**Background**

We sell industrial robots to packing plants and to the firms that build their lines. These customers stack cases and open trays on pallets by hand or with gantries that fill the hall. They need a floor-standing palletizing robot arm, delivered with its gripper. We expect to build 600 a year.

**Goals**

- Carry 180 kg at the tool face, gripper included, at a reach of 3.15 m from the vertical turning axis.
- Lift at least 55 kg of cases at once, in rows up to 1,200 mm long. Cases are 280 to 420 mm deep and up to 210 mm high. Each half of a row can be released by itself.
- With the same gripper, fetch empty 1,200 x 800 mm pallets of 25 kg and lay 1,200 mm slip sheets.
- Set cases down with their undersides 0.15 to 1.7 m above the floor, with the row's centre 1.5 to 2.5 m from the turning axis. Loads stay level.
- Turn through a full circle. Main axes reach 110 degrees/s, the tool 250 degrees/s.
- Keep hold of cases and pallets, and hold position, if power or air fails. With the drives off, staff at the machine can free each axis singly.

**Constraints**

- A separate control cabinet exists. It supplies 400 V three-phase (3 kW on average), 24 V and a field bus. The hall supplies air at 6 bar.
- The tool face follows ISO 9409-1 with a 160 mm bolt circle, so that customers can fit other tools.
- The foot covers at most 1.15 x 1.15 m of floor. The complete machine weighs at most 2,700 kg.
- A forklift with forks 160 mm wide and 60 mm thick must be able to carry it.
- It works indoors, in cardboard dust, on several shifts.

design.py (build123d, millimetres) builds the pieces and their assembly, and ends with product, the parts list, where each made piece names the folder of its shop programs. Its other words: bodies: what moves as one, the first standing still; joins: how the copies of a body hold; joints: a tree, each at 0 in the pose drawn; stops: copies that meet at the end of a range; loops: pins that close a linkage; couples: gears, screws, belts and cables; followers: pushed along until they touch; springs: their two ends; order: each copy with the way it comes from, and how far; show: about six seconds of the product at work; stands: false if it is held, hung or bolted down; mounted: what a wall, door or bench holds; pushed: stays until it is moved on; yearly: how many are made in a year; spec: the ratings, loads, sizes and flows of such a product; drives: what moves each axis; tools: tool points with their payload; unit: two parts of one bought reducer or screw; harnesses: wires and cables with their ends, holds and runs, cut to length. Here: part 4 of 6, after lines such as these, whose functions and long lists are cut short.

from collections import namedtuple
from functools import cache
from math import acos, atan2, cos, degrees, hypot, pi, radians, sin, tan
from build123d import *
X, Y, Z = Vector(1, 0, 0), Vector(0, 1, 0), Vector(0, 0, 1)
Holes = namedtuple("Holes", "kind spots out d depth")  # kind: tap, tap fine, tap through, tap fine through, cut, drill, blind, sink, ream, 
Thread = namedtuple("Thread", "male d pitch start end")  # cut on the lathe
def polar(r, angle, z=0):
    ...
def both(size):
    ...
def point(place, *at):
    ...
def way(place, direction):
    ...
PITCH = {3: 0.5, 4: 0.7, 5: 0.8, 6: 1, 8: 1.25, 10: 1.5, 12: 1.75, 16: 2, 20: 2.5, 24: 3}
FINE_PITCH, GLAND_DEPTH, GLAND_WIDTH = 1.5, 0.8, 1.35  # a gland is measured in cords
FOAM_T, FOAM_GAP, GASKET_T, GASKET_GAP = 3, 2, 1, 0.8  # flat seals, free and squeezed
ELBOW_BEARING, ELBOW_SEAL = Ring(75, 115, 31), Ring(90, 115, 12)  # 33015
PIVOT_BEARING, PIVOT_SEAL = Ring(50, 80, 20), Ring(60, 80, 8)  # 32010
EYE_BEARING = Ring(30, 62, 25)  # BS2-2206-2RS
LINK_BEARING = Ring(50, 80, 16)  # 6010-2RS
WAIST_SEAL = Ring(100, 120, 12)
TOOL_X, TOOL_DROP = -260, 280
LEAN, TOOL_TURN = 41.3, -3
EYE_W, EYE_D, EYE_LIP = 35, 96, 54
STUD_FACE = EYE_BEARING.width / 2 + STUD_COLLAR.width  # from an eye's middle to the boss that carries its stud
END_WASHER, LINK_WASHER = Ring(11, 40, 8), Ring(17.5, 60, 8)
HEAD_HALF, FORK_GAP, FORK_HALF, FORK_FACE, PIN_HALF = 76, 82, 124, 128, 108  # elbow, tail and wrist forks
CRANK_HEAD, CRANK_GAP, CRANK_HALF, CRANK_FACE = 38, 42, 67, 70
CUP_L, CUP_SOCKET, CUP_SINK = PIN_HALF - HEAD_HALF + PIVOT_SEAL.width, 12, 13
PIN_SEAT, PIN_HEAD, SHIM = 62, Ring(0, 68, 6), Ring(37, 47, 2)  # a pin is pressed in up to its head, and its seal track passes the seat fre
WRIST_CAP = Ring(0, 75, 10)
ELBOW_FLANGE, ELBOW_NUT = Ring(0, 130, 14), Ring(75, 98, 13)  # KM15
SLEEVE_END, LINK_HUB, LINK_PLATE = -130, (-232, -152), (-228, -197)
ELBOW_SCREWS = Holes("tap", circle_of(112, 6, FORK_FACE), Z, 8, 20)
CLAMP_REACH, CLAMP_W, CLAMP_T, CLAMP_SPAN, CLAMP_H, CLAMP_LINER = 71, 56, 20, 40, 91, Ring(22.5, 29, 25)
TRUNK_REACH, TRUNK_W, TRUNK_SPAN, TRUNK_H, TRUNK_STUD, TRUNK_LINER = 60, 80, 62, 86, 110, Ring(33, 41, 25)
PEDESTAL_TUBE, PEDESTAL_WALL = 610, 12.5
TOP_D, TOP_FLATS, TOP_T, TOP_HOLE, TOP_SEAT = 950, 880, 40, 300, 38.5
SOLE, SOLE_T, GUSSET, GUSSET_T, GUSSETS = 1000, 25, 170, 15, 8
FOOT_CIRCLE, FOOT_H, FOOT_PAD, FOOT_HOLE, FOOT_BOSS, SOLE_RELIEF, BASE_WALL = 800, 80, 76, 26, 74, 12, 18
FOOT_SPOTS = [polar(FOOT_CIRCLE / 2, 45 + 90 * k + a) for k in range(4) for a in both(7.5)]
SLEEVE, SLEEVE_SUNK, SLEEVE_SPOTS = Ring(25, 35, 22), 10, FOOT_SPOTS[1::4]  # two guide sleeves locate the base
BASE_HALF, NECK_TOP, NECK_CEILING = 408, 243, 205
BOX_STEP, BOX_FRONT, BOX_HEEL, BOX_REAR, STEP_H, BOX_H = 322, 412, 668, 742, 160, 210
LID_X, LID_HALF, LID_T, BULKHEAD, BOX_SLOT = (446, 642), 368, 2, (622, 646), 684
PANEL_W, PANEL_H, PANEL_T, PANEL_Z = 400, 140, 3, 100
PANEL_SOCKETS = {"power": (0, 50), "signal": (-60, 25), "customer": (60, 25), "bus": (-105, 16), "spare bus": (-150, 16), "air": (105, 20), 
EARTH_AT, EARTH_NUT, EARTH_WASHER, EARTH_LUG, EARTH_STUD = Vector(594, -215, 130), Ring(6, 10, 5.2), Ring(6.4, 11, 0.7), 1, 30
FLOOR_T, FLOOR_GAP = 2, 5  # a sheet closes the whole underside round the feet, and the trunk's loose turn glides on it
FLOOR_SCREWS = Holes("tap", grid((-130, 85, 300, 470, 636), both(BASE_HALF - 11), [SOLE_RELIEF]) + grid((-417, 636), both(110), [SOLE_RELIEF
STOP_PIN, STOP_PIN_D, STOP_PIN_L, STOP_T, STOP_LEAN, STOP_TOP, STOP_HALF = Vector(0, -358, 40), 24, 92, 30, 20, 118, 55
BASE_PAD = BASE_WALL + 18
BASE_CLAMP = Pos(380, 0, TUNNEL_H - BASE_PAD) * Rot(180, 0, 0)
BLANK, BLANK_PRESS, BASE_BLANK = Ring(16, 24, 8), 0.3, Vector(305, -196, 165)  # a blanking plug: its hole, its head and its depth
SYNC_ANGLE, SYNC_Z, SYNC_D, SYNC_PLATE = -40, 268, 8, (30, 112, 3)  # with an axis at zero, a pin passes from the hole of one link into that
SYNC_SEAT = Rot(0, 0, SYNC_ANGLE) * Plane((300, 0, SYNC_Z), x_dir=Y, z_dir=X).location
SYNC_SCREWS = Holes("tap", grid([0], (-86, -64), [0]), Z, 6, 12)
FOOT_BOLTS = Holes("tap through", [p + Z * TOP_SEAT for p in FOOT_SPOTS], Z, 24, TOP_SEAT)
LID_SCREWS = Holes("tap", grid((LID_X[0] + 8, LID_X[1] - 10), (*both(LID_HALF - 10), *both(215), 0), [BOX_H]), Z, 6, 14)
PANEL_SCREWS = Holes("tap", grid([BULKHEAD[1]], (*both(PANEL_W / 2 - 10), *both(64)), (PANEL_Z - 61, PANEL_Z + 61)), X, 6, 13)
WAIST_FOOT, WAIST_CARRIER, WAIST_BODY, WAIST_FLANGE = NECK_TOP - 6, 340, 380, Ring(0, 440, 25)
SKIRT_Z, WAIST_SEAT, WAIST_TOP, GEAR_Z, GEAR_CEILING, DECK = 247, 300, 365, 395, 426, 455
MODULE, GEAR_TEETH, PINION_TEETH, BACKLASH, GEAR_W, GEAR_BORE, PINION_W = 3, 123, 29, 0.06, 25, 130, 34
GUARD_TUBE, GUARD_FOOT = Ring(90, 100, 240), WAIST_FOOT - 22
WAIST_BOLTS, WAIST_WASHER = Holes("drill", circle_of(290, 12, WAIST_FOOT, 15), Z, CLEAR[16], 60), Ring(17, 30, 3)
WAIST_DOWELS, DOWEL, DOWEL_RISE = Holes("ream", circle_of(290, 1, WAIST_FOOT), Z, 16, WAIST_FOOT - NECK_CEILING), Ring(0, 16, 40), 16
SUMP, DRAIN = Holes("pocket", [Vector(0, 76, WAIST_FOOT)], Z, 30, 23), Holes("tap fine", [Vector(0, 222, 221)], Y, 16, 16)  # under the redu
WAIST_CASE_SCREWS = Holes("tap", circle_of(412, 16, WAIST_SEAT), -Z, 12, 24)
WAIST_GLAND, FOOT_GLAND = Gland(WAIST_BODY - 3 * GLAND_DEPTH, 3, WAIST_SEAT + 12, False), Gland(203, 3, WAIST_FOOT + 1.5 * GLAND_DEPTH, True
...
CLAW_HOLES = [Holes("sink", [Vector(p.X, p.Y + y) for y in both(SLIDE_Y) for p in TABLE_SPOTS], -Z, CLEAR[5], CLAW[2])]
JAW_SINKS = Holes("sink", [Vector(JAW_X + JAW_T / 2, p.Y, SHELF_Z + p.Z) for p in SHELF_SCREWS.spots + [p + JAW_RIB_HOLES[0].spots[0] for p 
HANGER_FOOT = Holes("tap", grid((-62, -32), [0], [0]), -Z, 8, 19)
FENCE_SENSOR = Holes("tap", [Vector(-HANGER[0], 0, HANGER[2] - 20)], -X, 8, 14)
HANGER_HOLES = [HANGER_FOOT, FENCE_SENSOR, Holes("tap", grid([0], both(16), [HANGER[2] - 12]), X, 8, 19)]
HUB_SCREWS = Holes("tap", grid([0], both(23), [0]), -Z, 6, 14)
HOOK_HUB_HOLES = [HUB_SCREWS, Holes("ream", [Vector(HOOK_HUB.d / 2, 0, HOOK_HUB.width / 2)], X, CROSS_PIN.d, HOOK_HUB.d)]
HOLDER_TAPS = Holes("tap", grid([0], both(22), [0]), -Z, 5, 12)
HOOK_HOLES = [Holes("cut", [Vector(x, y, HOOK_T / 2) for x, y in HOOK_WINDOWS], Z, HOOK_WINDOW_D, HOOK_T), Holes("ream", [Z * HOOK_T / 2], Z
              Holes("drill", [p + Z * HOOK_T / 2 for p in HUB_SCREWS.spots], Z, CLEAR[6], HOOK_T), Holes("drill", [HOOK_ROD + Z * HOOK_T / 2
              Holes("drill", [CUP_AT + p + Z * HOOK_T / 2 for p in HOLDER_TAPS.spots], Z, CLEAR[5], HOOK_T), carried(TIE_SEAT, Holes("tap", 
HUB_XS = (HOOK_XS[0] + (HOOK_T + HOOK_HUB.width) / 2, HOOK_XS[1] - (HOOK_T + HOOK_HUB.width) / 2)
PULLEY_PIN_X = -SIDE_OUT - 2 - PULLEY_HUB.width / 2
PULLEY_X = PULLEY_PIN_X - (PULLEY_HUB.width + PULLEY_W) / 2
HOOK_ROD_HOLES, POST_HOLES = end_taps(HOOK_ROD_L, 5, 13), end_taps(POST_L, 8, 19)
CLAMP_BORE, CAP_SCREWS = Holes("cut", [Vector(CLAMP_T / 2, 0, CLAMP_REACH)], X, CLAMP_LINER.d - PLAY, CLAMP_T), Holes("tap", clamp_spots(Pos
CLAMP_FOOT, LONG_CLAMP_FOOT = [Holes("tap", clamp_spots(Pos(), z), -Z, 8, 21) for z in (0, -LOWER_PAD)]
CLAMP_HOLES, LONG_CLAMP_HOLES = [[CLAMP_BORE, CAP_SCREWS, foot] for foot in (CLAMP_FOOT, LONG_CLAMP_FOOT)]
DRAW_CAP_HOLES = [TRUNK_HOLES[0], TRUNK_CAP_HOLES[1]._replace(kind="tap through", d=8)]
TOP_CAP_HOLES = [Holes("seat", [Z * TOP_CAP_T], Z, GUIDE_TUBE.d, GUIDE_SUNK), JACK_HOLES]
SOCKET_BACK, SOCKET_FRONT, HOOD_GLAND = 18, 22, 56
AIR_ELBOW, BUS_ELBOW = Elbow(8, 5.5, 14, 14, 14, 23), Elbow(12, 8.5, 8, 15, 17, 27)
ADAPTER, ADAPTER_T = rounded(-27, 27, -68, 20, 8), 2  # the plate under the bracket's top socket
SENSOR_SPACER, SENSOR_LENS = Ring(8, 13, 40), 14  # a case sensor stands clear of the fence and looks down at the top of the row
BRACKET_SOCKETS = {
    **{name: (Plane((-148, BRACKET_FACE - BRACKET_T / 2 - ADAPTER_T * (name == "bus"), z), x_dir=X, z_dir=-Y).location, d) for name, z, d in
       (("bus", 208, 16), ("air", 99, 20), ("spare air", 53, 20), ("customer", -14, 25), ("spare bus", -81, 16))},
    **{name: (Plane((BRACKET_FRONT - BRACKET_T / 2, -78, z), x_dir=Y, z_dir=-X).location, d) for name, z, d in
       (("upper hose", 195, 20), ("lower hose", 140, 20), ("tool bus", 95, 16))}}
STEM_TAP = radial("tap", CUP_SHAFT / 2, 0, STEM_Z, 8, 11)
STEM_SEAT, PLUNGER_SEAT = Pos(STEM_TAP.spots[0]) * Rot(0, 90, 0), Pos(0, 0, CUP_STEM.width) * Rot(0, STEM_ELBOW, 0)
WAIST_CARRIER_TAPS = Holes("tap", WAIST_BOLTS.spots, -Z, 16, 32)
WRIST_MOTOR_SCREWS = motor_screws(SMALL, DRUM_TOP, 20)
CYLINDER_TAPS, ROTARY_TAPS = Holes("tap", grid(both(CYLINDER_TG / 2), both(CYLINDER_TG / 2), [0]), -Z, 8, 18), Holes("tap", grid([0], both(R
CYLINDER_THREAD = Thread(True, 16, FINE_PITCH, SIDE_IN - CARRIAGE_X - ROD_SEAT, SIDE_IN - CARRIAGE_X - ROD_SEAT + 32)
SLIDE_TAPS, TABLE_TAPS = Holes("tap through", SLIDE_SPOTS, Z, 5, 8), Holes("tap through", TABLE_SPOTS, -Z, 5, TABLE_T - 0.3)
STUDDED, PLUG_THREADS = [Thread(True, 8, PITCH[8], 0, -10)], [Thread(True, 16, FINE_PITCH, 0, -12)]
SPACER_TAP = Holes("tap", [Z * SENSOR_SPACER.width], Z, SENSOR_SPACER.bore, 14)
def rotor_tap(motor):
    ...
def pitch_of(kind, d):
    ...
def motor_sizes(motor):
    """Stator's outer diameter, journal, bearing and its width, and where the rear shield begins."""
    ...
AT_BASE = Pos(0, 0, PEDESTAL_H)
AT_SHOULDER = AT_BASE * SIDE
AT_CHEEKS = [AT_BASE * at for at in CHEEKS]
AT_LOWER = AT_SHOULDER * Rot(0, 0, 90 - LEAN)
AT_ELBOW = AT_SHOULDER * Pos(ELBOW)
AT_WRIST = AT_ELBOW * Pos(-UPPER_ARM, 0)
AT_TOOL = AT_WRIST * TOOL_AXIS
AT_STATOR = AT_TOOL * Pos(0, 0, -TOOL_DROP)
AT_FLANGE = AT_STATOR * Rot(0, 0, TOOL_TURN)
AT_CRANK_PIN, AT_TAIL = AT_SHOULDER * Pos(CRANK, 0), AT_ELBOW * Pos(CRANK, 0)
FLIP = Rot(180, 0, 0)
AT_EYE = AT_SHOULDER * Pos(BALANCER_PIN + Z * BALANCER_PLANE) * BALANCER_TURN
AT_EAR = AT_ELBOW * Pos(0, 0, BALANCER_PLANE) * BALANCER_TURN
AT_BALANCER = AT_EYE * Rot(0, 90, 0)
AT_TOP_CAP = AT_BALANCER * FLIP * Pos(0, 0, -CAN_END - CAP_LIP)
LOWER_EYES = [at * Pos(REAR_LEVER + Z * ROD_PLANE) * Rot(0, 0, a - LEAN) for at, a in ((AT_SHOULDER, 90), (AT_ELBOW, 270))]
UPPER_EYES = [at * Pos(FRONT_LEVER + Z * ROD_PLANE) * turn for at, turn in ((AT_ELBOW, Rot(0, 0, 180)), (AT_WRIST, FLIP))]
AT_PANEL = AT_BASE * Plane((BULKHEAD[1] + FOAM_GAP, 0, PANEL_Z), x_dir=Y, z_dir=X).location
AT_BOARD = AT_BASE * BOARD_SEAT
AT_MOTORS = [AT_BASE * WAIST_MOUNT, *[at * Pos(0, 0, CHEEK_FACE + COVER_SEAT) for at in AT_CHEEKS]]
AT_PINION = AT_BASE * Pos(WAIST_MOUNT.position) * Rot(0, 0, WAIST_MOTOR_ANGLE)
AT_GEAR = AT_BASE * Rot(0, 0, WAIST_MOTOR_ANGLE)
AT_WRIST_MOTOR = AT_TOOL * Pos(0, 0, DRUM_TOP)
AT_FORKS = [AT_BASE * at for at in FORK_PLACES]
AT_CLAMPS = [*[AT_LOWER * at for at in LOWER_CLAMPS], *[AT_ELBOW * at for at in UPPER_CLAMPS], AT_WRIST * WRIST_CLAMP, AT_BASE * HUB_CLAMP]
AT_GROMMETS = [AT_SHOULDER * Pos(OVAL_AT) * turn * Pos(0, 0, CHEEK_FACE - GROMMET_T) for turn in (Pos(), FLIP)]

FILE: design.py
AT_ENTRIES = [AT_BASE * Plane.XZ.location * Pos(ENTRY_X, BOARD_Z) * turn * Pos(0, 0, BOARD_HALF + 8) for turn in (Pos(), FLIP)]
AT_EARTH, AT_STATION, AT_SYNC = AT_BASE * Pos(EARTH_AT), AT_BASE * STATION_SEAT, AT_BASE * SYNC_SEAT
AT_BOARD_LID = AT_BASE * Plane((BOARD_BOX - FOAM_GAP, 0, BOARD_Z), x_dir=-Y, z_dir=-X).location
AT_TRUNKS = [AT_BASE * BASE_CLAMP, AT_BASE * FRAME_CLAMP]
AT_SOCKETS = {**{"base " + name: (AT_PANEL * Pos(x, 0, PANEL_T), d) for name, (x, d) in PANEL_SOCKETS.items()},
              **{"wrist " + name: (AT_TOOL * at, d) for name, (at, d) in BRACKET_SOCKETS.items()}}


def up(places, *zs):
    return [at * Pos(0, 0, z) for at in places for z in zs]


def along_x(x, y, z, s=1):
    """A place on the gripper whose z runs along the gripper's x."""
    return AT_FLANGE * Plane((x, y, z), x_dir=Y * s, z_dir=X * s).location


def heads(places, holes, grip=0):
    """The places of the screws that go into tapped holes through a grip."""
    return [at * Plane(p + holes.out * grip, z_dir=holes.out).location for at in places for p in holes.spots]


def pair(at, z):
    return [at * Pos(0, 0, z), at * FLIP * Pos(0, 0, z)]


def clamp_heads(places, z, span=CLAMP_SPAN):
    return [at * Plane((0, y, z), z_dir=Z * z).location for at in places for y in both(span / 2)]

def lined(places, reach):
    return [at * Pos(0, 0, reach) * Rot(0, 90, 0) for at in places]


def sides(make):
    """One entry for the near and one for the far half of the gripper."""
    return lambda body: {f"{side}_{body}": make(s) for side, s in (("near", -1), ("far", 1))}


def hooks(s):
    return [along_x(x, s * HOOK_Y, HOOK_Z, -s) for x in HOOK_XS]


def hubs(s):
    return [along_x(x + k * HOOK_T / 2, s * HOOK_Y, HOOK_Z, k) for x, k in zip(HOOK_XS, (1, -1))]


def holders(s):
    return [at * Pos(CUP_AT) * (FLIP if k * s > 0 else Pos()) * Pos(0, 0, HOOK_T / 2) for at, k in zip(hooks(s), both(1))]


def cups(on_stem=None):
    """The places of the four swivels' shafts, or of a piece on their stems. A stem rises a little, and its elbow points down."""
    def place(at):
        rise = round(way(at, Y).Z)
        shaft = at * Rot(0, 0, rise * STEM_TILT)
        return shaft if on_stem is None else shaft * STEM_SEAT * Rot(0, 0, -90 * rise) * on_stem
    return {f"{side}_cup_{n}": [place(at)] for side, s in (("near", -1), ("far", 1)) for n, at in enumerate(holders(s), 1)}


def lock_at(s):
    return along_x(-SIDE_OUT, s * (HOOK_Y - LOCK_AT.X), HOOK_Z + LOCK_AT.Y)


def slides(s):
    return [AT_FLANGE * Pos(SHELF_X, s * ZONE_Y + y, SHELF_Z) for y in both(SLIDE_Y)]


def claw_at(s):
    return AT_FLANGE * Pos(SHELF_X, s * ZONE_Y, SHELF_Z + TABLE_SPOTS[0].Z - CLAW[2])


def cross_pin(x, y, z, pin):
    return along_x(x, y, z) * Rot(0, 90, 0) * Pos(0, 0, -pin.width / 2)


def carriage_at(s):
    return AT_FLANGE * Pos(CARRIAGE_X, s * ZONE_Y, GUIDE_Z)


def socket_kind(name):
    return "Customer socket" if name.endswith("customer") else {50: "Power socket", 25: "Signal socket", 16: "Bus socket", 20: "Air fitting"}[AT_SOCKETS[name][1]]


def socket_copy(name):
    return f"{socket_kind(name)}-{[n for n in AT_SOCKETS if socket_kind(n) == socket_kind(name)].index(name) + 1}"


def sockets(kind):
    return {body: [at for name, (at, _) in AT_SOCKETS.items() if socket_kind(name) == kind and name.startswith(body)] for body in ("base", "wrist")}


def lock_nuts(d):
    return {body: [at * Pos(0, 0, -wall - 5 - ADAPTER_T * (name == "wrist bus")) for name, (at, size) in AT_SOCKETS.items() if size == d and name.startswith(body)]
            for body, wall in (("base", PANEL_T), ("wrist", BRACKET_T))}


def elbow_at(name, out):
    at = BRACKET_SOCKETS[name][0]
    return AT_TOOL * Plane(point(at, 0, 0, -SOCKET_BACK), x_dir=out, z_dir=way(at, -Z)).location


def on_eyes(z):
    return dict(frame=up([AT_EYE, LOWER_EYES[0]], z), link=up([LOWER_EYES[1], UPPER_EYES[0]], z), wrist=up(UPPER_EYES[1:], z))


def threads(table):
    found = [Thread(False, h.d, pitch_of(h.kind, h.d), p, p - h.out * h.depth) for h in table if isinstance(h, Holes) and h.kind.startswith("tap") for p in h.spots]
    found += [t._replace(start=Z * t.start, end=Z * t.end) for t in table if isinstance(t, Thread)]
    return {"threads": [{"male": t.male, "d": t.d, "pitch": t.pitch, "from": list(t.start), "to": list(t.end)} for t in found]} if found else {}


def made(material, finish, table=(), **more):
    return {"material": material, "finish": finish, **threads(table), **more}


def bought(name, finish, grams, table=(), material="steel", **more):
    return {"bought": name, "finish": finish, "grams": grams, "material": material, **threads(table), **more}


def o_ring(gland, **bodies):
    what = bought(f"O-ring {gland.d - gland.cord:.0f} x {gland.cord}", "black rubber", round(gland.d * gland.cord ** 2 / 320), material="rubber NBR")
    return what, {body: up(places, gland.z) for body, places in bodies.items()}


def screw(m, length, finish="zinc steel"):
    return {"bought": f"ISO4762 M{m}x{length}", "finish": finish}


def set_screw(m, length, finish="blackened steel"):
    return bought(f"socket set screw M{m}x{length}", finish, round(m * m * length / 200, 1), [Thread(True, m, PITCH[m], 0, -length)])


YELLOW, GREY, BLACK, BRIGHT, DARK, ALLOY, STAINLESS = "#e0b01a paint", "#74777b paint", "#121214 paint", "steel", "blackened steel", "aluminium", "stainless steel"
IRON, MILD, STEEL, SHAFT, SHEET, LIGHT, INOX = "ductile iron", "mild steel S235", "structural steel S355", "alloy steel 42CrMo4", "galvanised steel DX51D", "aluminium 6061-T6", "stainless steel 304"
MOTOR = "AC servo motor 400 V 5 kW, 1.5 N m/A, 26 N m continuous at stall, 16 N m at 3000 rpm, 75 N m peak, up to 4200 rpm, with oil seal, 24 V brake, PTC and resolver"
WRIST_MOTOR = "AC servo motor 400 V 2 kW, 1.5 N m/A, 9 N m continuous at stall, 6.4 N m at 3000 rpm, 27 N m peak, up to 4200 rpm, with oil seal, 24 V brake, PTC and resolver"
WAIST_REDUCER = "hollow cycloidal reducer RV-320C, 35.6:1, with main bearings and seals"
SHOULDER_REDUCER = "cycloidal reducer RV-450E, 192.4:1, with main bearings and seals"
WRIST_REDUCER = "cycloidal reducer RV-80N, 81:1, with motor flange, main bearings and seals"
SWIVEL_UNIT = "tool swivel, 2 air ways and 12-way slip ring 24 V 4 A"
CYLINDER_UNIT, ROTARY_UNIT = "pneumatic cylinder ISO 15552, 50 x 220, 6 bar", "pneumatic vane actuator 270 degrees with adjustable stops, 22 N m at 6 bar"
SLIDE_UNIT = "pneumatic guided twin cylinder 10 x 45, spring-extended"  # without air the claw stays under the load
LOCK_UNIT = "pneumatic locking cylinder M20x1.5, hardened pin 10, stroke 11, spring-extended 40 N, drawn back by 6 bar"
CUP_UNIT = "pneumatic vane actuator 180 degrees with adjustable stops, spring return 0.6 N m, with vacuum ejector"  # one hose swings the cup out and makes its vacuum
PIVOT_AT, CRANK_AT, ELBOW_AT = HEAD_HALF - PIVOT_SEAL.width, CRANK_HEAD - PIVOT_SEAL.width, HEAD_HALF - ELBOW_SEAL.width
EARTH_WASHERS = up([AT_EARTH], 0, EARTH_WASHER.width + EARTH_NUT.width + EARTH_LUG)
LINK_BEARINGS = up([AT_ELBOW], LINK_HUB[1] - LINK_BEARING.width, LINK_HUB[0])
EYE_HALF, PINION_FOOT = EYE_BEARING.width / 2, -6 - PINION_L
SIDE_PLATES, CROSS_BEAMS = [AT_FLANGE * Pos(x, 0) for x in (-SIDE_OUT, SIDE_IN)], [along_x(-SIDE_IN, y, BEAM_Z) for y in both(BEAM_Y)]
HANGERS = [AT_FLANGE * Pos(SIDE_IN, y, FENCE_Z[1] + JAW_T / 2) for y in GUIDE_YS]
SENSOR_SPACERS = [at * Plane(FENCE_SENSOR.spots[0], x_dir=-Y, z_dir=-X).location for at in HANGERS[1:3]]
JAW_SENSORS = [at * Plane(JAW_SENSOR.spots[0], x_dir=Z * -s, z_dir=-Y).location for at, s in zip(CROSS_BEAMS, both(1))]  # each sees the side of its open carriage
SHORT_CLAMPS = dict(upper_arm=AT_CLAMPS[2:4], wrist=AT_CLAMPS[4:5], frame=AT_CLAMPS[5:])
CLAMPS = dict(lower_arm=AT_CLAMPS[:2], **SHORT_CLAMPS)
BUFFERS = dict(frame=[AT_SHOULDER * at for at in FRAME_BUFFERS], parallel_arm=[AT_SHOULDER * FOLD_BUFFER], upper_arm=[AT_ELBOW * STRETCH_BUFFER])
PIN_CUPS = dict(parallel_arm=pair(AT_CRANK_PIN, CRANK_AT)[:1], upper_arm=pair(AT_TAIL, PIVOT_AT)[1:], wrist=pair(AT_WRIST, PIVOT_AT)[1:])
FOAM_SEAT, GASKET_SEAT = -(FOAM_T + FOAM_GAP) / 2, (GASKET_GAP - GASKET_T) / 2  # from a lid's underside; from a motor's end
BELT_TILT = degrees(atan2(HOOK_Z - GUIDE_Z, HOOK_Y - ROTARY_Y))
TIE_MOUNTS = {name: (body, host, place * Plane(at, x_dir=along, z_dir=out).location) for name, body, host, place, at, along, out in (
    *[(name, "frame", "Fork tube-1", AT_FORKS[0], (x, -58, -FORK_TUBE[2] / 2), X, -Z) for name, x in (("wall", -80), ("motor 1", 80))],
    ("web", "wrist", "Wrist bracket-1", AT_TOOL, (BRACKET_WEB - BRACKET_T / 2, 35, 110), Z, -X),
    *[(f"hook sensor {k}", "tool", "Front side plate-1", SIDE_PLATES[0], (SIDE_T / 2, s * 380, SIDE_Z[1]), Y, Z) for k, s in enumerate(both(1), 1)],
    *[(f"side {k}", "tool", "Front side plate-1", SIDE_PLATES[0], (SIDE_T, s * 385, SIDE_Z[1] - 12), Y, X) for k, s in enumerate(both(1), 1)],
    *[(f"lock {k}", "tool", "Front side plate-1", SIDE_PLATES[0], (SIDE_T / 2, s * 215, SIDE_Z[1]), X, Z) for k, s in enumerate(both(1), 1)],
    *[(f"deck {k}", "tool", "Deck-1", AT_FLANGE, (-185, p.Y, SIDE_Z[1]), X, -Z) for k, p in enumerate(HOSE_WAYS, 1)],
    *[(f"cylinder {k}", "tool", f"Clamp cylinder-{k}", AT_FLANGE, (225, y, GUIDE_Z + CYLINDER_W / 2), X, Z) for k, y in enumerate(both(ZONE_Y), 1)],
    *[(f"carriage {k}", f"{side}_jaw", f"Carriage-{k}", carriage_at(s), (0, -s * CARRIAGE[1] / 2, 0), X, Y * -s) for k, side, s in ((1, "near", -1), (2, "far", 1))],
    *[(f"hook {2 * k + n - 1}", f"{side}_hooks", f"Hook-{2 * k + n - 1}", hooks(s)[n], (95, 185, -q * s * HOOK_T / 2), polar(1, 55), Z * -q * s)
      for k, side, s in ((1, "near", -1), (2, "far", 1)) for n, q in enumerate(both(1))])}

# Each piece: what it is, and the places of its copies on each body.
PARTS = {
    "Pedestal sole": (made(MILD, GREY), dict(base=[Pos()])),
    "Pedestal tube": (made(MILD, GREY), dict(base=[Pos(0, 0, SOLE_T)])),
    "Pedestal gusset": (made(MILD, GREY), dict(base=[Rot(0, 0, 360 * (k + 0.5) / GUSSETS) * Pos(PEDESTAL_TUBE / 2, GUSSET_T / 2, SOLE_T) * Rot(90, 0, 0) for k in range(GUSSETS)])),
    "Pedestal top": (made(MILD, GREY, TOP_HOLES), dict(base=up([AT_BASE], -TOP_SEAT))),
    "Guide sleeve": (made("steel C45", DARK), dict(base=[AT_BASE * Pos(p - Z * SLEEVE_SUNK) for p in SLEEVE_SPOTS])),
    "Base": (made(IRON, YELLOW, BASE_HOLES), dict(base=[AT_BASE])),
    "Foot washer": (bought("hardened washer 25 x 44 x 4", DARK, 32), dict(base=[AT_BASE * Pos(p + Z * FOOT_PAD) for p in FOOT_SPOTS])),
    "Foot bolt": (bought("socket cap screw 8.8 M24x120", "zinc steel", 560, [Thread(True, 24, PITCH[24], -60, -120)]), dict(base=heads([AT_BASE], FOOT_BOLTS, FOOT_PAD + 4 - TOP_SEAT))),
    "Box gasket": (made("foam", "black rubber"), dict(base=up([AT_BASE], BOX_H + FOAM_GAP + FOAM_SEAT))),
    "Box lid": (made(SHEET, "zinc steel"), dict(base=up([AT_BASE], BOX_H + FOAM_GAP))),
    "Box lid screw": (screw(6, 16), dict(base=heads([AT_BASE], LID_SCREWS, FOAM_GAP + LID_T))),
    "Box floor": (made(SHEET, "zinc steel"), dict(base=up([AT_BASE], SOLE_RELIEF - FLOOR_T))),
    "Box floor screw": (screw(5, 12), dict(base=heads([AT_BASE], FLOOR_SCREWS, FLOOR_T))),
    "Earth stud": (set_screw(6, EARTH_STUD, "zinc steel"), dict(base=up([AT_EARTH], EARTH_STUD - 12))),
    "Earth lock washer": (bought("toothed lock washer 6.4 x 11 x 0.7", "zinc steel", 0.3), dict(base=EARTH_WASHERS)),
    "Earth nut": ({"bought": "ISO4032 M6"}, dict(base=up(EARTH_WASHERS, EARTH_WASHER.width))),
    "Connector gasket": (made("foam", "black rubber"), dict(base=up([AT_PANEL], FOAM_SEAT))),
    "Connector plate": (made(SHEET, "zinc steel"), dict(base=[AT_PANEL])),
    "Connector plate screw": (screw(6, 16), dict(base=heads([AT_BASE], PANEL_SCREWS, FOAM_GAP + PANEL_T))),
    **{name: (bought(what, finish, grams, [Thread(True, d, FINE_PITCH, 0, -SOCKET_BACK), *mouth], "brass"), sockets(name)) for name, what, finish, grams, d, *mouth in (
        ("Power socket", "sealed feed-through M50 for M40 plugs, 17 pins 630 V 30 A", "chrome", 320, 50),
        ("Signal socket", "sealed feed-through M25 for M17 plugs, 7 pins 60 V 7 A", "chrome", 70, 25),
        ("Customer socket", "sealed feed-through M25, 4 pins 60 V 4 A, for a latching hood plug in front and an M12 plug behind", "chrome", 70, 25),
        ("Bus socket", "sealed feed-through M16 for M12 plugs, 4 pins", "chrome", 25, 16, Thread(False, BUS_ELBOW.stem, 1, -SOCKET_BACK, BUS_ELBOW.depth + 2 - SOCKET_BACK)),
        ("Air fitting", "push-in bulkhead fitting M20 for 8 mm hose", "#3f7fb5 plastic", 45, 20))},
    "Air elbow": (bought("push-in stem elbow, stem 8, for 8 mm hose", "black plastic", 9, material="PA6"), dict(wrist=[elbow_at(name, Y) for name in ("upper hose", "lower hose")])),
    "Bus elbow": (bought("angled M12 plug, 4 pins, screened", "black plastic", 20, [Thread(True, BUS_ELBOW.stem, 1, 0, -BUS_ELBOW.depth)], "brass"), dict(wrist=[elbow_at("tool bus", -Z)])),
    **{f"Lock nut M{d}": (bought(f"panel lock nut M{d}x1.5", "chrome", d // 2, [Thread(False, d, 1.5, 0, 5)], "brass"), lock_nuts(d)) for d in (50, 25, 16, 20)},
    "Stop finger": (made(STEEL, "#6c767e paint"), dict(stop=[AT_BASE * Pos(STOP_PIN + Y * STOP_T / 2) * Rot(90, 0, 0) * Rot(0, 0, 90 - STOP_LEAN)])),
    "Stop pin": (made(SHAFT, DARK, STOP_PIN_HOLES), dict(base=[AT_BASE * Pos(0, STOP_PIN_L + 2 - BASE_HALF, STOP_PIN.Z) * Rot(90, 0, 0)])),
    "Stop cover": (made("rubber NBR", "black rubber"), dict(base=[AT_BASE * Pos(0, STOP_PIN.Y, STOP_TOP)])),
    "Sync plate": (made("steel DC01", YELLOW), dict(base=[AT_SYNC])),
    "Sync screw": (screw(6, 12, YELLOW), dict(base=heads([AT_SYNC], SYNC_SCREWS, SYNC_PLATE[2]))),
    "Blanking plug": (bought("rubber blanking plug 16", "black rubber", 3, material="rubber NBR"), dict(base=[AT_BASE * Pos(BASE_BLANK)], frame=[AT_SHOULDER * Pos(CHEEK_BLANK)])),
    "Guard tube": (made(STEEL, BRIGHT), dict(base=up([AT_BASE], GUARD_FOOT))),
    "Waist carrier": (bought(WAIST_REDUCER, BRIGHT, 48000, [WAIST_CARRIER_TAPS]), dict(base=[AT_BASE])),
    "Waist case": (bought(WAIST_REDUCER, DARK, 27000), dict(frame=[AT_BASE])),
    "Waist input": (bought(WAIST_REDUCER, BRIGHT, 5000, [GEAR_SCREWS]), dict(centre_gear=[AT_GEAR])),
    "Foot O-ring": o_ring(FOOT_GLAND, base=[AT_BASE]),
    "Waist O-ring": o_ring(WAIST_GLAND, frame=[AT_BASE]),
    "Waist dowel": (bought("hardened and ground dowel pin 16 m6 x 40 with a diamond head 16 g6", BRIGHT, 54), dict(base=[AT_BASE * Pos(p + Z * (DOWEL_RISE - DOWEL.width)) for p in WAIST_DOWELS.spots])),
    "Waist washer": (bought("hardened washer 17 x 30 x 3", DARK, 11), dict(base=heads([AT_BASE], WAIST_CARRIER_TAPS, WAIST_BOLTS.depth))),
    "Waist bolt": (screw(16, 90), dict(base=heads([AT_BASE], WAIST_CARRIER_TAPS, WAIST_BOLTS.depth + WAIST_WASHER.width))),
    "Waist case screw": (screw(12, 45), dict(frame=heads([AT_BASE], WAIST_CASE_SCREWS, WAIST_FLANGE.width))),
    "Centre gear": (made(SHAFT, BRIGHT), dict(centre_gear=up([AT_GEAR], GEAR_Z))),
    "Gear screw": (screw(10, 30), dict(centre_gear=heads([AT_GEAR], GEAR_SCREWS, GEAR_W - 11))),
    "Pinion": (made(SHAFT, BRIGHT), dict(rotor_1=up([AT_PINION], PINION_FOOT))),
    "Waist seal": (bought("shaft seal 100 x 120 x 12", "black rubber", 70, material="rubber NBR"), dict(frame=up([AT_BASE], DECK - WAIST_SEAL.width))),
    "Frame": (made(IRON, YELLOW, FRAME_HOLES), dict(frame=[AT_BASE])),
    "Pad screw": (screw(8, 12, YELLOW), dict(frame=heads([AT_BASE], PAD_SCREWS))),
    "Fork plate": (made(STEEL, BLACK), dict(frame=[at * Rot(90, 0, 0) for at in AT_FORKS])),
    "Fork tube": (made(STEEL, BLACK), dict(frame=[at * Pos(0, FORK_RINGS[0].Y) for at in AT_FORKS])),
    "Fork lip": (made(MILD, BLACK), dict(frame=[at * Pos(0, -FORK_PLATE_T, FORK_PLATE_H - FORK_TUBE[2] / 2 - 12) for at in AT_FORKS])),
    "Fork stop": (made(STEEL, BLACK), dict(frame=[AT_BASE * Pos(FORK_X - FORK_TUBE[0] / 2 + FORK_STOP_BACK, s * (FORK_PAD - FORK_RINGS[0].Y), FORK_Z - FORK_TUBE[2] / 2 + FORK_WALL) for s in both(1)])),
    "Fork bolt": (screw(16, 40), dict(frame=heads(AT_FORKS, FORK_BOLTS, FORK_PLATE_T))),
    "Fork screw": (screw(8, 25), dict(frame=heads(AT_FORKS, FORK_SCREW, FORK_PLATE_T))),
    "Lifting insert": (bought("weld-in threaded boss M16", BRIGHT, 70, [Thread(False, 16, PITCH[16], 4, -20)]), dict(frame=[at * Pos(p) for at in AT_FORKS for p in FORK_RINGS])),
    "Board spacer": (bought("spacer 3.2 x 6 x 10", "brass", 2, material="brass"), dict(frame=[AT_BOARD * Pos(p) for p in BOARD_SPOTS])),
    "Measurement board": (made("FR4", "green plastic"), dict(frame=up([AT_BOARD], SPACER_H))),
    "Board screw": (screw(3, 18), dict(frame=[AT_BOARD * Pos(p + Z * (SPACER_H + BOARD_T)) for p in BOARD_SPOTS])),
    "Board gasket": (made("foam", "black rubber"), dict(frame=up([AT_BOARD_LID], FOAM_SEAT))),
    "Board lid": (made("steel DC01", YELLOW), dict(frame=[AT_BOARD_LID])),
    "Board lid screw": (screw(6, 12, YELLOW), dict(frame=heads([AT_BASE], BOARD_LID_SCREWS, FOAM_GAP + LID_T))),
    "Release station": (bought("push-button station IP67 with M12 socket, 5 guarded momentary buttons 24 V 4 A DC-13", "#8d8f92 paint", 380, material="aluminium"), dict(frame=[AT_STATION])),
    "Station screw": (screw(5, 50), dict(frame=heads([AT_STATION], STATION_SCREWS, STATION[2]))),
    "Buffer": (bought("polyurethane stop buffer 60 x 36 x 48 on a steel foot", "black rubber", 200, material="rubber"), BUFFERS),
    "Buffer screw": (screw(6, 16), {body: heads(places, BUFFER_SCREWS, BUFFER_FOOT) for body, places in BUFFERS.items()}),
    "Motor housing": (bought(MOTOR, YELLOW, 6000, [motor_lid_screws(MAIN)], "aluminium"), dict(frame=AT_MOTORS)),
    "Motor stator": (bought(MOTOR, "copper", 10000), dict(frame=AT_MOTORS)),
    "Motor bearing": (bought(MOTOR, BRIGHT, 280), dict(frame=up(AT_MOTORS, 4, motor_sizes(MAIN)[4]))),
    "Motor brake": (bought(MOTOR, DARK, 3200), dict(frame=AT_MOTORS)),
    "Motor resolver": (bought(MOTOR, ALLOY, 300), dict(frame=AT_MOTORS)),
    "Motor rotor": (bought(MOTOR, BRIGHT, 6000, [rotor_tap(MAIN)]), dict(rotor_1=[AT_PINION], rotor_2=AT_MOTORS[1:2], rotor_3=AT_MOTORS[2:])),
    "Motor O-ring": o_ring(motor_gland(MAIN), frame=AT_MOTORS),
    "Motor gasket": (made("rubber NBR", "black rubber"), dict(frame=up(AT_MOTORS, MAIN.length + GASKET_SEAT))),
    "Motor lid": (made("aluminium 5052-H32", YELLOW), dict(frame=up(AT_MOTORS, MAIN.length + GASKET_GAP))),
    "Motor lid screw": (screw(5, 16, YELLOW), {body: heads(places, motor_lid_screws(motor), GASKET_GAP + MOTOR_LID_T) for body, places, motor in (("frame", AT_MOTORS, MAIN), ("wrist", [AT_WRIST_MOTOR], SMALL))}),
    "Motor screw": (screw(12, 35, YELLOW), dict(frame=heads(AT_MOTORS, motor_screws(MAIN, 0), MAIN.flange))),
    "Shoulder case": (bought(SHOULDER_REDUCER, DARK, 22000), dict(frame=AT_CHEEKS)),
    "Shoulder carrier": (bought(SHOULDER_REDUCER, BRIGHT, 44000), dict(lower_arm=[AT_LOWER], parallel_arm=AT_CHEEKS[1:])),
    "Shoulder input": (bought(SHOULDER_REDUCER, BRIGHT, 650), dict(rotor_2=AT_MOTORS[1:2], rotor_3=AT_MOTORS[2:])),
    "Input screw": (screw(10, 30), {f"rotor_{k}": heads([at], rotor_tap(MAIN), INPUT_END) for k, at in enumerate(AT_MOTORS[1:], 2)}),
    "Case O-ring": o_ring(CASE_GLAND, frame=AT_CHEEKS),
    "Carrier O-ring": o_ring(CARRIER_GLAND, lower_arm=[AT_LOWER], parallel_arm=AT_CHEEKS[1:]),
    "Case screw": (screw(12, 40), dict(frame=heads(AT_CHEEKS, CASE_SCREWS, CASE_FLANGE.width))),
    "Carrier screw": (screw(16, 130), dict(lower_arm=[AT_LOWER * Pos(p + Z * CARRIER_END) for p in CARRIER_SPOTS], parallel_arm=[AT_CHEEKS[1] * Pos(p + Z * CARRIER_END) for p in CARRIER_SPOTS])),
    "Cover O-ring": (bought("O-ring 380 x 3", "black rubber", 11, material="rubber NBR"), dict(frame=up(AT_CHEEKS, CHEEK_FACE + O_GROOVE.width / 2))),
    "Shoulder cover": (made("cast iron", YELLOW, COVER_HOLES), dict(frame=up(AT_CHEEKS, CHEEK_FACE))),
    "Cover screw": (screw(12, 35, YELLOW), dict(frame=heads(AT_CHEEKS, COVER_SCREWS, COVER_LUG))),
    "Oil plug": (bought("screw plug DIN 908 M16x1.5 with sealing ring", YELLOW, 26, PLUG_THREADS),
                 dict(frame=heads(up(AT_CHEEKS, CHEEK_FACE), COVER_PLUGS) + heads([AT_BASE], FILLER) + heads([AT_BASE], LEVEL_PLUG))),
    "Drain plug": (bought("magnetic hexagon plug DIN 910 M16x1.5 with sealing ring", "zinc steel", 40, PLUG_THREADS), dict(frame=heads(up(AT_CHEEKS, CHEEK_FACE), COVER_DRAIN), base=heads([AT_BASE], DRAIN))),
    "Lower arm": (made(IRON, YELLOW, LOWER_HOLES), dict(lower_arm=[AT_LOWER])),
    "Parallel arm": (made(IRON, YELLOW, CRANK_HOLES), dict(parallel_arm=[AT_SHOULDER])),
    "Shoulder journal": (made(SHAFT, BRIGHT), dict(parallel_arm=[AT_SHOULDER])),
    "Parallel rod": (made(IRON, YELLOW), dict(parallel_rod=[AT_CRANK_PIN * Rot(0, 0, 90 - LEAN)])),
    "Upper arm": (made(IRON, YELLOW, UPPER_HOLES), dict(upper_arm=[AT_ELBOW])),
    "Elbow outer ring": (bought("taper roller bearing 33015, 75 x 115 x 31", BRIGHT, 400), dict(lower_arm=pair(AT_ELBOW, ELBOW_AT - ELBOW_BEARING.width))),
    "Elbow inner ring": (bought("taper roller bearing 33015, 75 x 115 x 31", BRIGHT, 750), dict(upper_arm=pair(AT_ELBOW, ELBOW_AT - ELBOW_BEARING.width))),
    "Journal outer ring": (bought("sealed spherical roller bearing 24013-2RS, 65 x 100 x 35", BRIGHT, 380), dict(lower_arm=up([AT_SHOULDER], LOWER_RIGHT))),
    "Journal inner ring": (bought("sealed spherical roller bearing 24013-2RS, 65 x 100 x 35", BRIGHT, 570), dict(parallel_arm=up([AT_SHOULDER], LOWER_RIGHT))),
    "Elbow seal": (bought("shaft seal 90 x 115 x 12", "black rubber", 70, material="rubber NBR"), dict(lower_arm=pair(AT_ELBOW, ELBOW_AT))),

    "Elbow shaft": (made(SHAFT, YELLOW, ELBOW_SHAFT_HOLES + ELBOW_SHAFT_THREADS), dict(upper_arm=[AT_ELBOW])),
    "Elbow screw": (screw(8, 30, YELLOW), dict(upper_arm=heads([AT_ELBOW], ELBOW_SCREWS, ELBOW_FLANGE.width))),
    "Elbow sleeve": (made(SHAFT, DARK), dict(upper_arm=up([AT_ELBOW], SLEEVE_END))),
    "Elbow nut": (bought("shaft nut KM15, M75x2", DARK, 290, [Thread(False, ELBOW_NUT.bore, 2, 0, ELBOW_NUT.width)]), dict(upper_arm=up([AT_ELBOW], SLEEVE_END - ELBOW_NUT.width))),
    "Pivot outer ring": (bought("taper roller bearing 32010, 50 x 80 x 20", BRIGHT, 140), dict(parallel_rod=pair(AT_CRANK_PIN, CRANK_AT - PIVOT_BEARING.width) + pair(AT_TAIL, PIVOT_AT - PIVOT_BEARING.width),
                                                                                             upper_arm=pair(AT_WRIST, PIVOT_AT - PIVOT_BEARING.width))),
    "Pivot inner ring": (bought("taper roller bearing 32010, 50 x 80 x 20", BRIGHT, 240), dict(parallel_arm=pair(AT_CRANK_PIN, CRANK_AT - PIVOT_BEARING.width),
                                                                                             upper_arm=pair(AT_TAIL, PIVOT_AT - PIVOT_BEARING.width), wrist=pair(AT_WRIST, PIVOT_AT - PIVOT_BEARING.width))),
    "Pivot seal": (bought("shaft seal 60 x 80 x 8", "black rubber", 30, material="rubber NBR"), dict(parallel_rod=pair(AT_CRANK_PIN, CRANK_AT) + pair(AT_TAIL, PIVOT_AT), upper_arm=pair(AT_WRIST, PIVOT_AT))),
    "Short pin": (made(SHAFT, DARK, SHORT_PIN_HOLES), dict(parallel_arm=[AT_CRANK_PIN * FLIP])),
    "Long pin": (made(SHAFT, YELLOW, LONG_PIN_HOLES), dict(upper_arm=[AT_TAIL], wrist=[AT_WRIST])),
    "Preload shim": (bought("hardened shim ring 37 x 47 x 2, picked to size", BRIGHT, 10), {body: up(places, CUP_SOCKET - SHIM.width) for body, places in PIN_CUPS.items()}),
    "Pin cup": (made(SHAFT, YELLOW), PIN_CUPS),
    "Cup screw": (screw(12, 40, DARK), {body: up(places, CUP_L - CUP_SINK) for body, places in PIN_CUPS.items()}),
    "Wrist cap": (bought("sealing end cap VK 75 x 10", YELLOW, 60), dict(wrist=pair(AT_WRIST, FORK_FACE + 2 - WRIST_CAP.width))),
    "Link": (made("aluminium A356", YELLOW, LINK_HOLES), dict(link=[AT_ELBOW])),
    "Link outer ring": (bought("sealed ball bearing 6010-2RS, 50 x 80 x 16", BRIGHT, 120), dict(link=LINK_BEARINGS)),
    "Link inner ring": (bought("sealed ball bearing 6010-2RS, 50 x 80 x 16", BRIGHT, 140), dict(upper_arm=LINK_BEARINGS)),
    "Link spacer": (made(STEEL, DARK), dict(upper_arm=up([AT_ELBOW], LINK_HUB[0] + LINK_BEARING.width))),
    "Link washer": (made(STEEL, YELLOW), dict(upper_arm=up([AT_ELBOW * FLIP], -LINK_HUB[0]))),
    "Link screw": (screw(16, 35, YELLOW), dict(upper_arm=up([AT_ELBOW * FLIP], LINK_WASHER.width - LINK_HUB[0]))),
    "Balancer stud": (made(SHAFT, DARK, STUD_HOLES + BALANCER_STUD_THREADS), dict(frame=up([AT_EYE], -STUD_FACE))),
    "Stud": (made(SHAFT, DARK, STUD_HOLES + STUD_THREADS), {**on_eyes(-STUD_FACE), "frame": up(LOWER_EYES[:1], -STUD_FACE)}),
    "Eye inner ring": (bought("sealed spherical roller bearing BS2-2206, 30 x 62 x 25", BRIGHT, 200), dict(**on_eyes(-EYE_HALF), upper_arm=up([AT_EAR], -EYE_HALF))),
    "Eye outer ring": (bought("sealed spherical roller bearing BS2-2206, 30 x 62 x 25", YELLOW, 140), dict(balancer_rod=up([AT_EYE], -EYE_HALF), lower_rod=up(LOWER_EYES, -EYE_HALF), upper_rod=up(UPPER_EYES, -EYE_HALF), balancer_can=up([AT_EAR], -EYE_HALF))),
    "End washer": (made(STEEL, YELLOW), dict(**on_eyes(EYE_HALF), upper_arm=up([AT_EAR], EYE_HALF), rotor_1=up([AT_PINION * FLIP], -PINION_FOOT))),
    "End screw": (screw(10, 25, YELLOW), dict(**on_eyes(EYE_HALF + END_WASHER.width), upper_arm=up([AT_EAR], EYE_HALF + END_WASHER.width), rotor_1=up([AT_PINION * FLIP], END_WASHER.width - PINION_FOOT))),
    "Rod eye": (made(STEEL, YELLOW), dict(lower_rod=LOWER_EYES, upper_rod=UPPER_EYES)),
    "Lower rod": (made(STEEL, YELLOW), dict(lower_rod=up([LOWER_EYES[0] * Rot(0, 90, 0)], EYE_NECK))),
    "Upper rod": (made(STEEL, YELLOW), dict(upper_rod=up([UPPER_EYES[0] * Rot(0, 90, 0)], EYE_NECK))),
    "Balancer can": (made(STEEL, YELLOW), dict(balancer_can=up([AT_BALANCER], CAN_START))),
    "Rod cap": (made(STEEL, YELLOW), dict(balancer_can=up([AT_BALANCER], CAN_START - CAP_LIP))),
    "Cap bush": (bought("maintenance-free PTFE-lined bush 75 x 85 x 30", "bronze", 310, material="bronze"), dict(balancer_can=up([AT_BALANCER], SPRING_SEAT + 2 * SPRING_STEP - CAP_BUSH.width))),
    "Rod wiper": (bought("metal-cased wiper 75 x 85 x 7", "black rubber", 22, material="rubber NBR"), dict(balancer_can=up([AT_BALANCER], CAN_START - CAP_LIP))),
    "Top cap": (made(STEEL, YELLOW, TOP_CAP_HOLES), dict(balancer_can=[AT_TOP_CAP])),
    "Breather": (bought("breather plug M16x1.5 with sintered filter", "brass", 22, PLUG_THREADS, "brass"), dict(balancer_can=heads([AT_TOP_CAP], JACK_HOLES))),
    "Guide tube": (made(STEEL, BRIGHT), dict(balancer_can=up([AT_TOP_CAP], TOP_CAP_T - GUIDE_SUNK))),
    "Balancer ear": (made(STEEL, YELLOW), dict(balancer_can=[AT_EAR])),
    "Outer spring": (made("spring steel", DARK), dict(balancer_can=up([AT_BALANCER], SPRING_SEAT))),
    "Inner spring": (made("spring steel", DARK), dict(balancer_can=up([AT_BALANCER], SPRING_SEAT + SPRING_STEP))),
    "Balancer eye": (made(STEEL, YELLOW, [EYE_COVER_SCREWS]), dict(balancer_rod=[AT_EYE])),
    "Eye cover": (made(MILD, YELLOW), dict(balancer_rod=up([AT_EYE], EYE_W / 2))),
    "Eye cover screw": (screw(4, 10, YELLOW), dict(balancer_rod=heads([AT_EYE], EYE_COVER_SCREWS, EYE_COVER.width))),
    "Eye shank": (made(STEEL, YELLOW, SHANK_THREADS), dict(balancer_rod=up([AT_BALANCER], SHANK_START))),
    "Piston rod": (made(STEEL, DARK, PISTON_ROD_THREADS), dict(balancer_rod=up([AT_BALANCER], SHANK_START + SHANK_L))),
    "Piston": (made(STEEL, BRIGHT), dict(balancer_rod=up([AT_BALANCER], PISTON_AT))),
    "Piston bush": (bought("maintenance-free PTFE-lined bush 50 x 58 x 40", "bronze", 220, material="bronze"), dict(balancer_rod=up([AT_BALANCER], PISTON_AT + PISTON.width - PISTON_BUSH.width))),
    "Spring guide": (made("acetal (POM)", "white plastic"), dict(balancer_rod=up([AT_BALANCER], *[PISTON_AT - SPRING_STEP - k * SPRING_GUIDE.width for k in (1, 2)]))),
    "Harness clamp": (made(LIGHT, ALLOY, CLAMP_HOLES), SHORT_CLAMPS),
    "Long clamp": (made(LIGHT, ALLOY, LONG_CLAMP_HOLES), dict(lower_arm=AT_CLAMPS[:2])),
    "Clamp liner": (made("rubber NBR", "black rubber"), {body: lined(places, CLAMP_REACH) for body, places in CLAMPS.items()}),
    "Clamp cap": (made(LIGHT, ALLOY), CLAMPS),
    "Clamp cap screw": (screw(6, 35), {body: heads(places, CAP_SCREWS, CLAMP_H - CLAMP_REACH) for body, places in CLAMPS.items()}),
    "Hand cover": (made(MILD, YELLOW), dict(lower_arm=up(AT_CLAMPS[:2], -LOWER_PAD - HAND_COVER_T))),
    "Hand cover screw": (screw(6, 16, YELLOW), dict(lower_arm=heads(AT_CLAMPS[:2], HAND_SCREWS, HAND_COVER_T))),
    "Long clamp screw": (screw(8, 20), dict(lower_arm=heads(AT_CLAMPS[:2], LONG_CLAMP_FOOT, HAND_COVER_T))),
    "Draw screw": (screw(8, 120), dict(base=clamp_heads(AT_TRUNKS[:1], -BASE_PAD, TRUNK_SPAN))),
    "Clamp screw": (screw(8, 30, DARK), dict(upper_arm=clamp_heads(AT_CLAMPS[2:4], 2 - BEAM_WALL), wrist=clamp_heads(AT_CLAMPS[4:5], -WRIST_WEB), frame=clamp_heads(AT_CLAMPS[5:], -HUB_LUG))),
    "Grommet": (made("rubber NBR", "black rubber"), dict(frame=AT_GROMMETS)),
    "Cable flap": (made("rubber NBR", "black rubber"), dict(frame=up(AT_GROMMETS[:1], GROMMET_T))),
    "Trunk clamp": (made(LIGHT, ALLOY), dict(base=AT_TRUNKS[:1], frame=AT_TRUNKS[1:])),
    "Trunk liner": (made("rubber NBR", "black rubber"), dict(base=lined(AT_TRUNKS[:1], TRUNK_REACH), frame=lined(AT_TRUNKS[1:], TRUNK_REACH))),
    "Trunk cap": (made(LIGHT, ALLOY), dict(frame=AT_TRUNKS[1:])),
    "Draw cap": (made(LIGHT, ALLOY, DRAW_CAP_HOLES), dict(base=AT_TRUNKS[:1])),
    "Board grommet": (made("rubber NBR", "black rubber"), dict(frame=AT_ENTRIES)),
    "Trunk stud": (set_screw(8, TRUNK_STUD, "zinc steel"), dict(frame=clamp_heads(AT_TRUNKS[1:], TRUNK_STUD - 14, TRUNK_SPAN))),
    "Trunk nut": ({"bought": "ISO4032 M8"}, dict(frame=clamp_heads(AT_TRUNKS[1:], TRUNK_H, TRUNK_SPAN))),
    "Tilt housing": (made(IRON, YELLOW, TILT_HOLES), dict(wrist=[AT_WRIST])),
    "Hub plug": (set_screw(6, 6), dict(wrist=heads([AT_WRIST], HUB_PLUG, -1))),
    "Wrist case": (bought(WRIST_REDUCER, BLACK, 6500, [WRIST_MOTOR_SCREWS]), dict(wrist=[AT_TOOL])),
    "Wrist carrier": (bought(WRIST_REDUCER, BRIGHT, 7000, [DISC_SCREWS]), dict(tool=up([AT_FLANGE], TOOL_DROP))),
    "Wrist input": (bought(WRIST_REDUCER, BRIGHT, 300), dict(rotor_4=[AT_WRIST_MOTOR])),
    "Wrist input screw": (screw(6, 25), dict(rotor_4=heads([AT_WRIST_MOTOR], rotor_tap(SMALL), INPUT_END))),
    "Wrist case screw": (screw(8, 50), dict(wrist=heads([AT_TOOL], WRIST_CASE_SCREWS, WRIST_CASE.width - 9))),
    "Wrist motor housing": (bought(WRIST_MOTOR, YELLOW, 2400, [motor_lid_screws(SMALL)], "aluminium"), dict(wrist=[AT_WRIST_MOTOR])),
    "Wrist motor stator": (bought(WRIST_MOTOR, "copper", 3200), dict(wrist=[AT_WRIST_MOTOR])),
    "Wrist motor bearing": (bought(WRIST_MOTOR, BRIGHT, 100), dict(wrist=up([AT_WRIST_MOTOR], 4, motor_sizes(SMALL)[4]))),
    "Wrist motor brake": (bought(WRIST_MOTOR, DARK, 1000), dict(wrist=[AT_WRIST_MOTOR])),
    "Wrist motor resolver": (bought(WRIST_MOTOR, ALLOY, 150), dict(wrist=[AT_WRIST_MOTOR])),
    "Wrist motor rotor": (bought(WRIST_MOTOR, BRIGHT, 1700, [rotor_tap(SMALL)]), dict(rotor_4=[AT_WRIST_MOTOR])),
    "Wrist motor O-ring": o_ring(motor_gland(SMALL), wrist=[AT_WRIST_MOTOR]),
    "Wrist motor gasket": (made("rubber NBR", "black rubber"), dict(wrist=up([AT_WRIST_MOTOR], SMALL.length + GASKET_SEAT))),
    "Wrist motor lid": (made("aluminium 5052-H32", YELLOW), dict(wrist=up([AT_WRIST_MOTOR], SMALL.length + GASKET_GAP))),
    "Wrist motor screw": (screw(8, 30), dict(wrist=heads([AT_TOOL], WRIST_MOTOR_SCREWS, SMALL.flange))),
    "Turning disc": (made("steel C45", DARK, DISC_HOLES), dict(tool=[AT_FLANGE])),
    "Disc screw": (screw(10, 20), dict(tool=heads(up([AT_FLANGE], TOOL_DROP), DISC_SCREWS, DISC.width - 10.5))),
    "Wrist bracket": (made(INOX, STAINLESS), dict(wrist=[AT_TOOL])),
    "Socket adapter": (made("steel DC01", "#3a3735 paint"), dict(wrist=up(AT_SOCKETS["wrist bus"][:1], -ADAPTER_T))),
    "Bracket screw": (screw(8, 20), dict(wrist=heads([AT_WRIST], BRACKET_SCREWS, BRACKET_T))),
    "Tool plug": (bought("latching hood plug, 4 pins, side entry", "#8d8f92 paint", 190, material="aluminium"), dict(wrist=[AT_SOCKETS["wrist customer"][0] * Rot(0, 0, 180)])),
    "Swivel rotor": (bought(SWIVEL_UNIT, ALLOY, 6000, [COLUMN_SCREWS], "aluminium"), dict(tool=[AT_FLANGE])),
    "Swivel stator": (bought(SWIVEL_UNIT, BLACK, 4000, [SHROUD_SCREWS], "aluminium"), dict(wrist=[AT_STATOR])),
    "Swivel screw": (screw(12, 40), dict(tool=heads([AT_FLANGE], TOOL_SCREWS, SWIVEL_GRIP))),
    "Stay screw": (screw(8, 20, DARK), dict(wrist=heads([AT_TOOL], STAY_SCREWS, 8))),
    "Shroud": (made(INOX, STAINLESS), dict(wrist=[AT_STATOR])),
    "Shroud floor": (made(INOX, STAINLESS), dict(wrist=up([AT_STATOR], SHROUD_Z[0]))),
    "Shroud screw": (screw(6, 12), dict(wrist=heads([AT_STATOR], SHROUD_SCREWS, SHROUD_T))),
    "Column": (made(LIGHT, BLACK, COLUMN_HOLES), dict(tool=[AT_FLANGE])),
    "Column screw": (screw(10, 30), dict(tool=heads([AT_FLANGE], COLUMN_SCREWS, COLUMN_FLANGE))),
    "Deck": (made(LIGHT, ALLOY), dict(tool=up([AT_FLANGE], SIDE_Z[1]))),
    "Deck bolt": (screw(10, 35), dict(tool=heads([AT_FLANGE], COLUMN_FOOT, DECK_T))),
    "Deck screw": (screw(8, 30), dict(tool=heads(SIDE_PLATES, SIDE_TOP, DECK_T))),
    "Front side plate": (made(LIGHT, ALLOY, FRONT_SIDE_HOLES), dict(tool=SIDE_PLATES[:1])),
    "Rear side plate": (made(LIGHT, ALLOY, REAR_SIDE_HOLES), dict(tool=SIDE_PLATES[1:])),
    "Side screw": (screw(8, 35), dict(tool=[along_x(s * SIDE_OUT, y, z, s) for s, spots in ((-1, SIDE_M8), (1, SIDE_M8 + HANGER_SPOTS + CYLINDER_SPOTS)) for y, z in spots])),
    "Cross beam": (made(LIGHT, ALLOY, CROSS_BEAM_HOLES), dict(tool=CROSS_BEAMS)),
    "Guide shaft": (made("hardened shaft steel", "chrome", SPAN_HOLES), dict(tool=[along_x(-SIDE_IN, y, GUIDE_Z) for y in GUIDE_YS])),
    "Hanger": (made(LIGHT, ALLOY, HANGER_HOLES), dict(tool=HANGERS)),
    "Fence": (made("aluminium 5052-H32", ALLOY), dict(tool=[AT_FLANGE])),
    "Fence pad": (made("rubber NBR", "#55524d rubber"), dict(tool=[along_x(FENCE_X - JAW_T / 2, 0, FENCE_Z[0] + FENCE_PAD[1] / 2 + 3, -1)])),
    "Fence screw": (screw(8, 20), dict(tool=heads(HANGERS, HANGER_FOOT, JAW_T))),
    "Clamp cylinder": (bought(CYLINDER_UNIT, ALLOY, 1600, [CYLINDER_TAPS], "aluminium"), dict(tool=[along_x(SIDE_IN, y, GUIDE_Z, -1) for y in both(ZONE_Y)])),
    "Cylinder rod": (bought(CYLINDER_UNIT, "chrome", 850, [CYLINDER_THREAD]), sides(lambda s: [along_x(SIDE_IN, s * ZONE_Y, GUIDE_Z, -1)])("jaw")),
    "Actuator washer": (bought("thick hardened washer 6.4 x 17 x 3", "zinc steel", 5), dict(tool=[along_x(-SIDE_OUT, y, z, -1) for y, z in ROTARY_SPOTS])),
    "Actuator screw": (screw(6, 30), dict(tool=[along_x(-SIDE_OUT - ROTARY_WASHER.width, y, z, -1) for y, z in ROTARY_SPOTS])),
    "Carriage": (made(LIGHT, ALLOY, CARRIAGE_HOLES), sides(lambda s: [carriage_at(s)])("jaw")),
    "Guide bush": (bought("sealed linear ball bushing 20 x 32 x 45, rated 2.2 kN", BRIGHT, 90),
                   sides(lambda s: [along_x(CARRIAGE_X + x, s * ZONE_Y + y, GUIDE_Z, -q) for x, q in zip(CARRIAGE_ENDS, both(1)) for y in both(GUIDE_SPAN / 2)])("jaw")),
    "Sensor spacer": (bought("hexagon spacer M8 x 40, male and female", "zinc steel", 42, [*STUDDED, SPACER_TAP]), dict(tool=SENSOR_SPACERS)),
    "Box sensor": (bought("diffuse photoelectric sensor 24 V with background suppression, range 5 to 200", "#1c78c8 plastic", 40, STUDDED, "ABS"), dict(tool=JAW_SENSORS + up(SENSOR_SPACERS, SENSOR_SPACER.width))),
    "Jaw": (made("aluminium 5052-H32", "#b9a48e paint"), sides(lambda s: [AT_FLANGE * Pos(0, s * ZONE_Y)])("jaw")),
    "Jaw screw": (screw(8, 20), sides(lambda s: heads([carriage_at(s)], CARRIAGE_SCREWS, JAW_T))("jaw")),
    "Shelf": (made(LIGHT, ALLOY, SHELF_HOLES), sides(lambda s: [AT_FLANGE * Pos(SHELF_X, s * ZONE_Y, SHELF_Z)])("jaw")),
    "Jaw rib": (made(LIGHT, BLACK, JAW_RIB_HOLES), sides(lambda s: [AT_FLANGE * Pos(p + Vector(SHELF_X, s * ZONE_Y, SHELF_Z)) for p in JAW_RIBS])("jaw")),
    "Rib screw": ({"bought": "ISO10642 M5x20", "finish": DARK}, sides(lambda s: heads([AT_FLANGE * Pos(SHELF_X, s * ZONE_Y, SHELF_Z)], SHELF_SINKS))("jaw")),
    "Shelf screw": ({"bought": "ISO10642 M5x16", "finish": DARK}, sides(lambda s: heads([AT_FLANGE * Pos(0, s * ZONE_Y)], JAW_SINKS))("jaw")),
    "Claw slide": (bought(SLIDE_UNIT, BLACK, 140, [SLIDE_TAPS], "aluminium"), sides(slides)("jaw")),
    "Slide table": (bought(SLIDE_UNIT, BRIGHT, 110, [TABLE_TAPS]), sides(slides)("claw")),
    "Slide screw": (screw(5, 16), sides(lambda s: heads(slides(s), SLIDE_TAPS, SHELF[2]))("jaw")),
    "Claw": (made(INOX, STAINLESS), sides(lambda s: [claw_at(s)])("claw")),
    "Claw screw": ({"bought": "ISO10642 M5x10", "finish": DARK}, sides(lambda s: heads([claw_at(s)], CLAW_HOLES[0]))("claw")),
    "Hook bush": (bought("sintered bronze bush 20 x 25 x 20", "bronze", 24, material="bronze"), dict(tool=[along_x(x, y, HOOK_Z) for x in (-SIDE_OUT, SIDE_IN) for y in both(HOOK_Y)])),
    "Hook shaft": (made("stainless steel 303", STAINLESS), sides(lambda s: [along_x(0, s * HOOK_Y, HOOK_Z)])("hooks")),
    "Hook": (made(LIGHT, ALLOY, HOOK_HOLES), sides(hooks)("hooks")),
    "Hook hub": (made(LIGHT, ALLOY, HOOK_HUB_HOLES), sides(hubs)("hooks")),
    "Hub screw": (screw(6, 25), sides(lambda s: heads(hubs(s), HUB_SCREWS, HOOK_T))("hooks")),
    "Hook rod": (made("stainless steel 303", STAINLESS, HOOK_ROD_HOLES), sides(lambda s: [along_x(HOOK_XS[0] + HOOK_T / 2, s * (HOOK_Y - HOOK_ROD.X), HOOK_Z + HOOK_ROD.Y)])("hooks")),
    "Hook rod screw": (screw(5, 25), sides(lambda s: [along_x(x + k * HOOK_T / 2, s * (HOOK_Y - HOOK_ROD.X), HOOK_Z + HOOK_ROD.Y, k) for x, k in zip(HOOK_XS, both(1))])("hooks")),
    "Tie bar": (made("aluminium 5052-H32", ALLOY), sides(lambda s: [along_x(sum(HOOK_XS) / 2, s * HOOK_Y, HOOK_Z, -s) * TIE_SEAT])("hooks")),
    "Tie bar screw": (screw(6, 16), sides(lambda s: up([at * TIE_SEAT for at in hooks(s)], TIE_BAR[2]))("hooks")),
    "Hook flag": (made(STEEL, "zinc steel"), sides(lambda s: [along_x(FLAG_X, s * HOOK_Y, HOOK_Z, -s)])("hooks")),
    "Flag pin": (bought("slotted roll pin 6 x 45", DARK, 8), sides(lambda s: [cross_pin(FLAG_X, s * HOOK_Y, HOOK_Z, FLAG_PIN)])("hooks")),
    "Hook lock": (bought(LOCK_UNIT, STAINLESS, 190, [Thread(True, LOCK_M, FINE_PITCH, 0, SIDE_T)]), dict(tool=[lock_at(s) for s in both(1)])),
    "Lock pin": (bought(LOCK_UNIT, BRIGHT, 60), sides(lambda s: [lock_at(s)])("lock")),
    "Cup swivel": (bought(CUP_UNIT, "#3a3735 paint", 220, [HOLDER_TAPS], "aluminium"), sides(holders)("hooks")),
    "Cup swivel screw": (screw(5, 25), sides(lambda s: heads(holders(s), HOLDER_TAPS, HOOK_T))("hooks")),
    "Cup shaft": (bought(CUP_UNIT, BRIGHT, 130, [STEM_TAP]), cups()),
    "Cup stem": (bought("vacuum tube M8 x 180 with 45 degree elbow and spring plunger", ALLOY, 105, STUDDED, "aluminium"), cups(Pos())),

    "Suction cup": (bought("bellows suction cup 50", "#3fa57a plastic", 18, material="silicone"), cups(PLUNGER_SEAT * Pos(0, 0, CUP_PLUNGER - 10))),
    "Hook actuator": (bought(ROTARY_UNIT, ALLOY, 1600, [ROTARY_TAPS], "aluminium"), dict(tool=[along_x(-SIDE_IN, y, GUIDE_Z) for y in both(ROTARY_Y)])),
    "Actuator shaft": (bought(ROTARY_UNIT, BRIGHT, 400), sides(lambda s: [along_x(-SIDE_IN, s * ROTARY_Y, GUIDE_Z)])("vane")),
    "Pulley": (bought("flanged timing pulley T5, 44 teeth, bore 20", ALLOY, 380, material="aluminium"), sides(lambda s: [along_x(PULLEY_X, s * HOOK_Y, HOOK_Z)])("hooks")),
    "Drive pulley": (bought("flanged timing pulley T5, 32 teeth, bore 20", ALLOY, 200, material="aluminium"), sides(lambda s: [along_x(PULLEY_X, s * ROTARY_Y, GUIDE_Z)])("vane")),
    "Hub pin": (bought("slotted roll pin 6 x 60", DARK, 10), sides(lambda s: [cross_pin(x, s * HOOK_Y, HOOK_Z, CROSS_PIN) for x in HUB_XS])("hooks")),
    "Pulley pin": (bought("slotted roll pin 6 x 36", DARK, 6), {**sides(lambda s: [cross_pin(PULLEY_PIN_X, s * HOOK_Y, HOOK_Z, PULLEY_PIN)])("hooks"),
                                                                **sides(lambda s: [cross_pin(PULLEY_PIN_X, s * ROTARY_Y, GUIDE_Z, PULLEY_PIN)])("vane")}),
    "Hook belt": (bought("timing belt T5-690, 32 wide", "white plastic", 55, material="rubber"),
                  dict(tool=[along_x(PULLEY_X, s * HOOK_Y, HOOK_Z, -s) * Rot(0, 0, -BELT_TILT) for s in both(1)])),
    "Guard post": (made(LIGHT, ALLOY, POST_HOLES), dict(tool=[along_x(GUARD_X, y, z) for y, z in GUARD_SPOTS])),
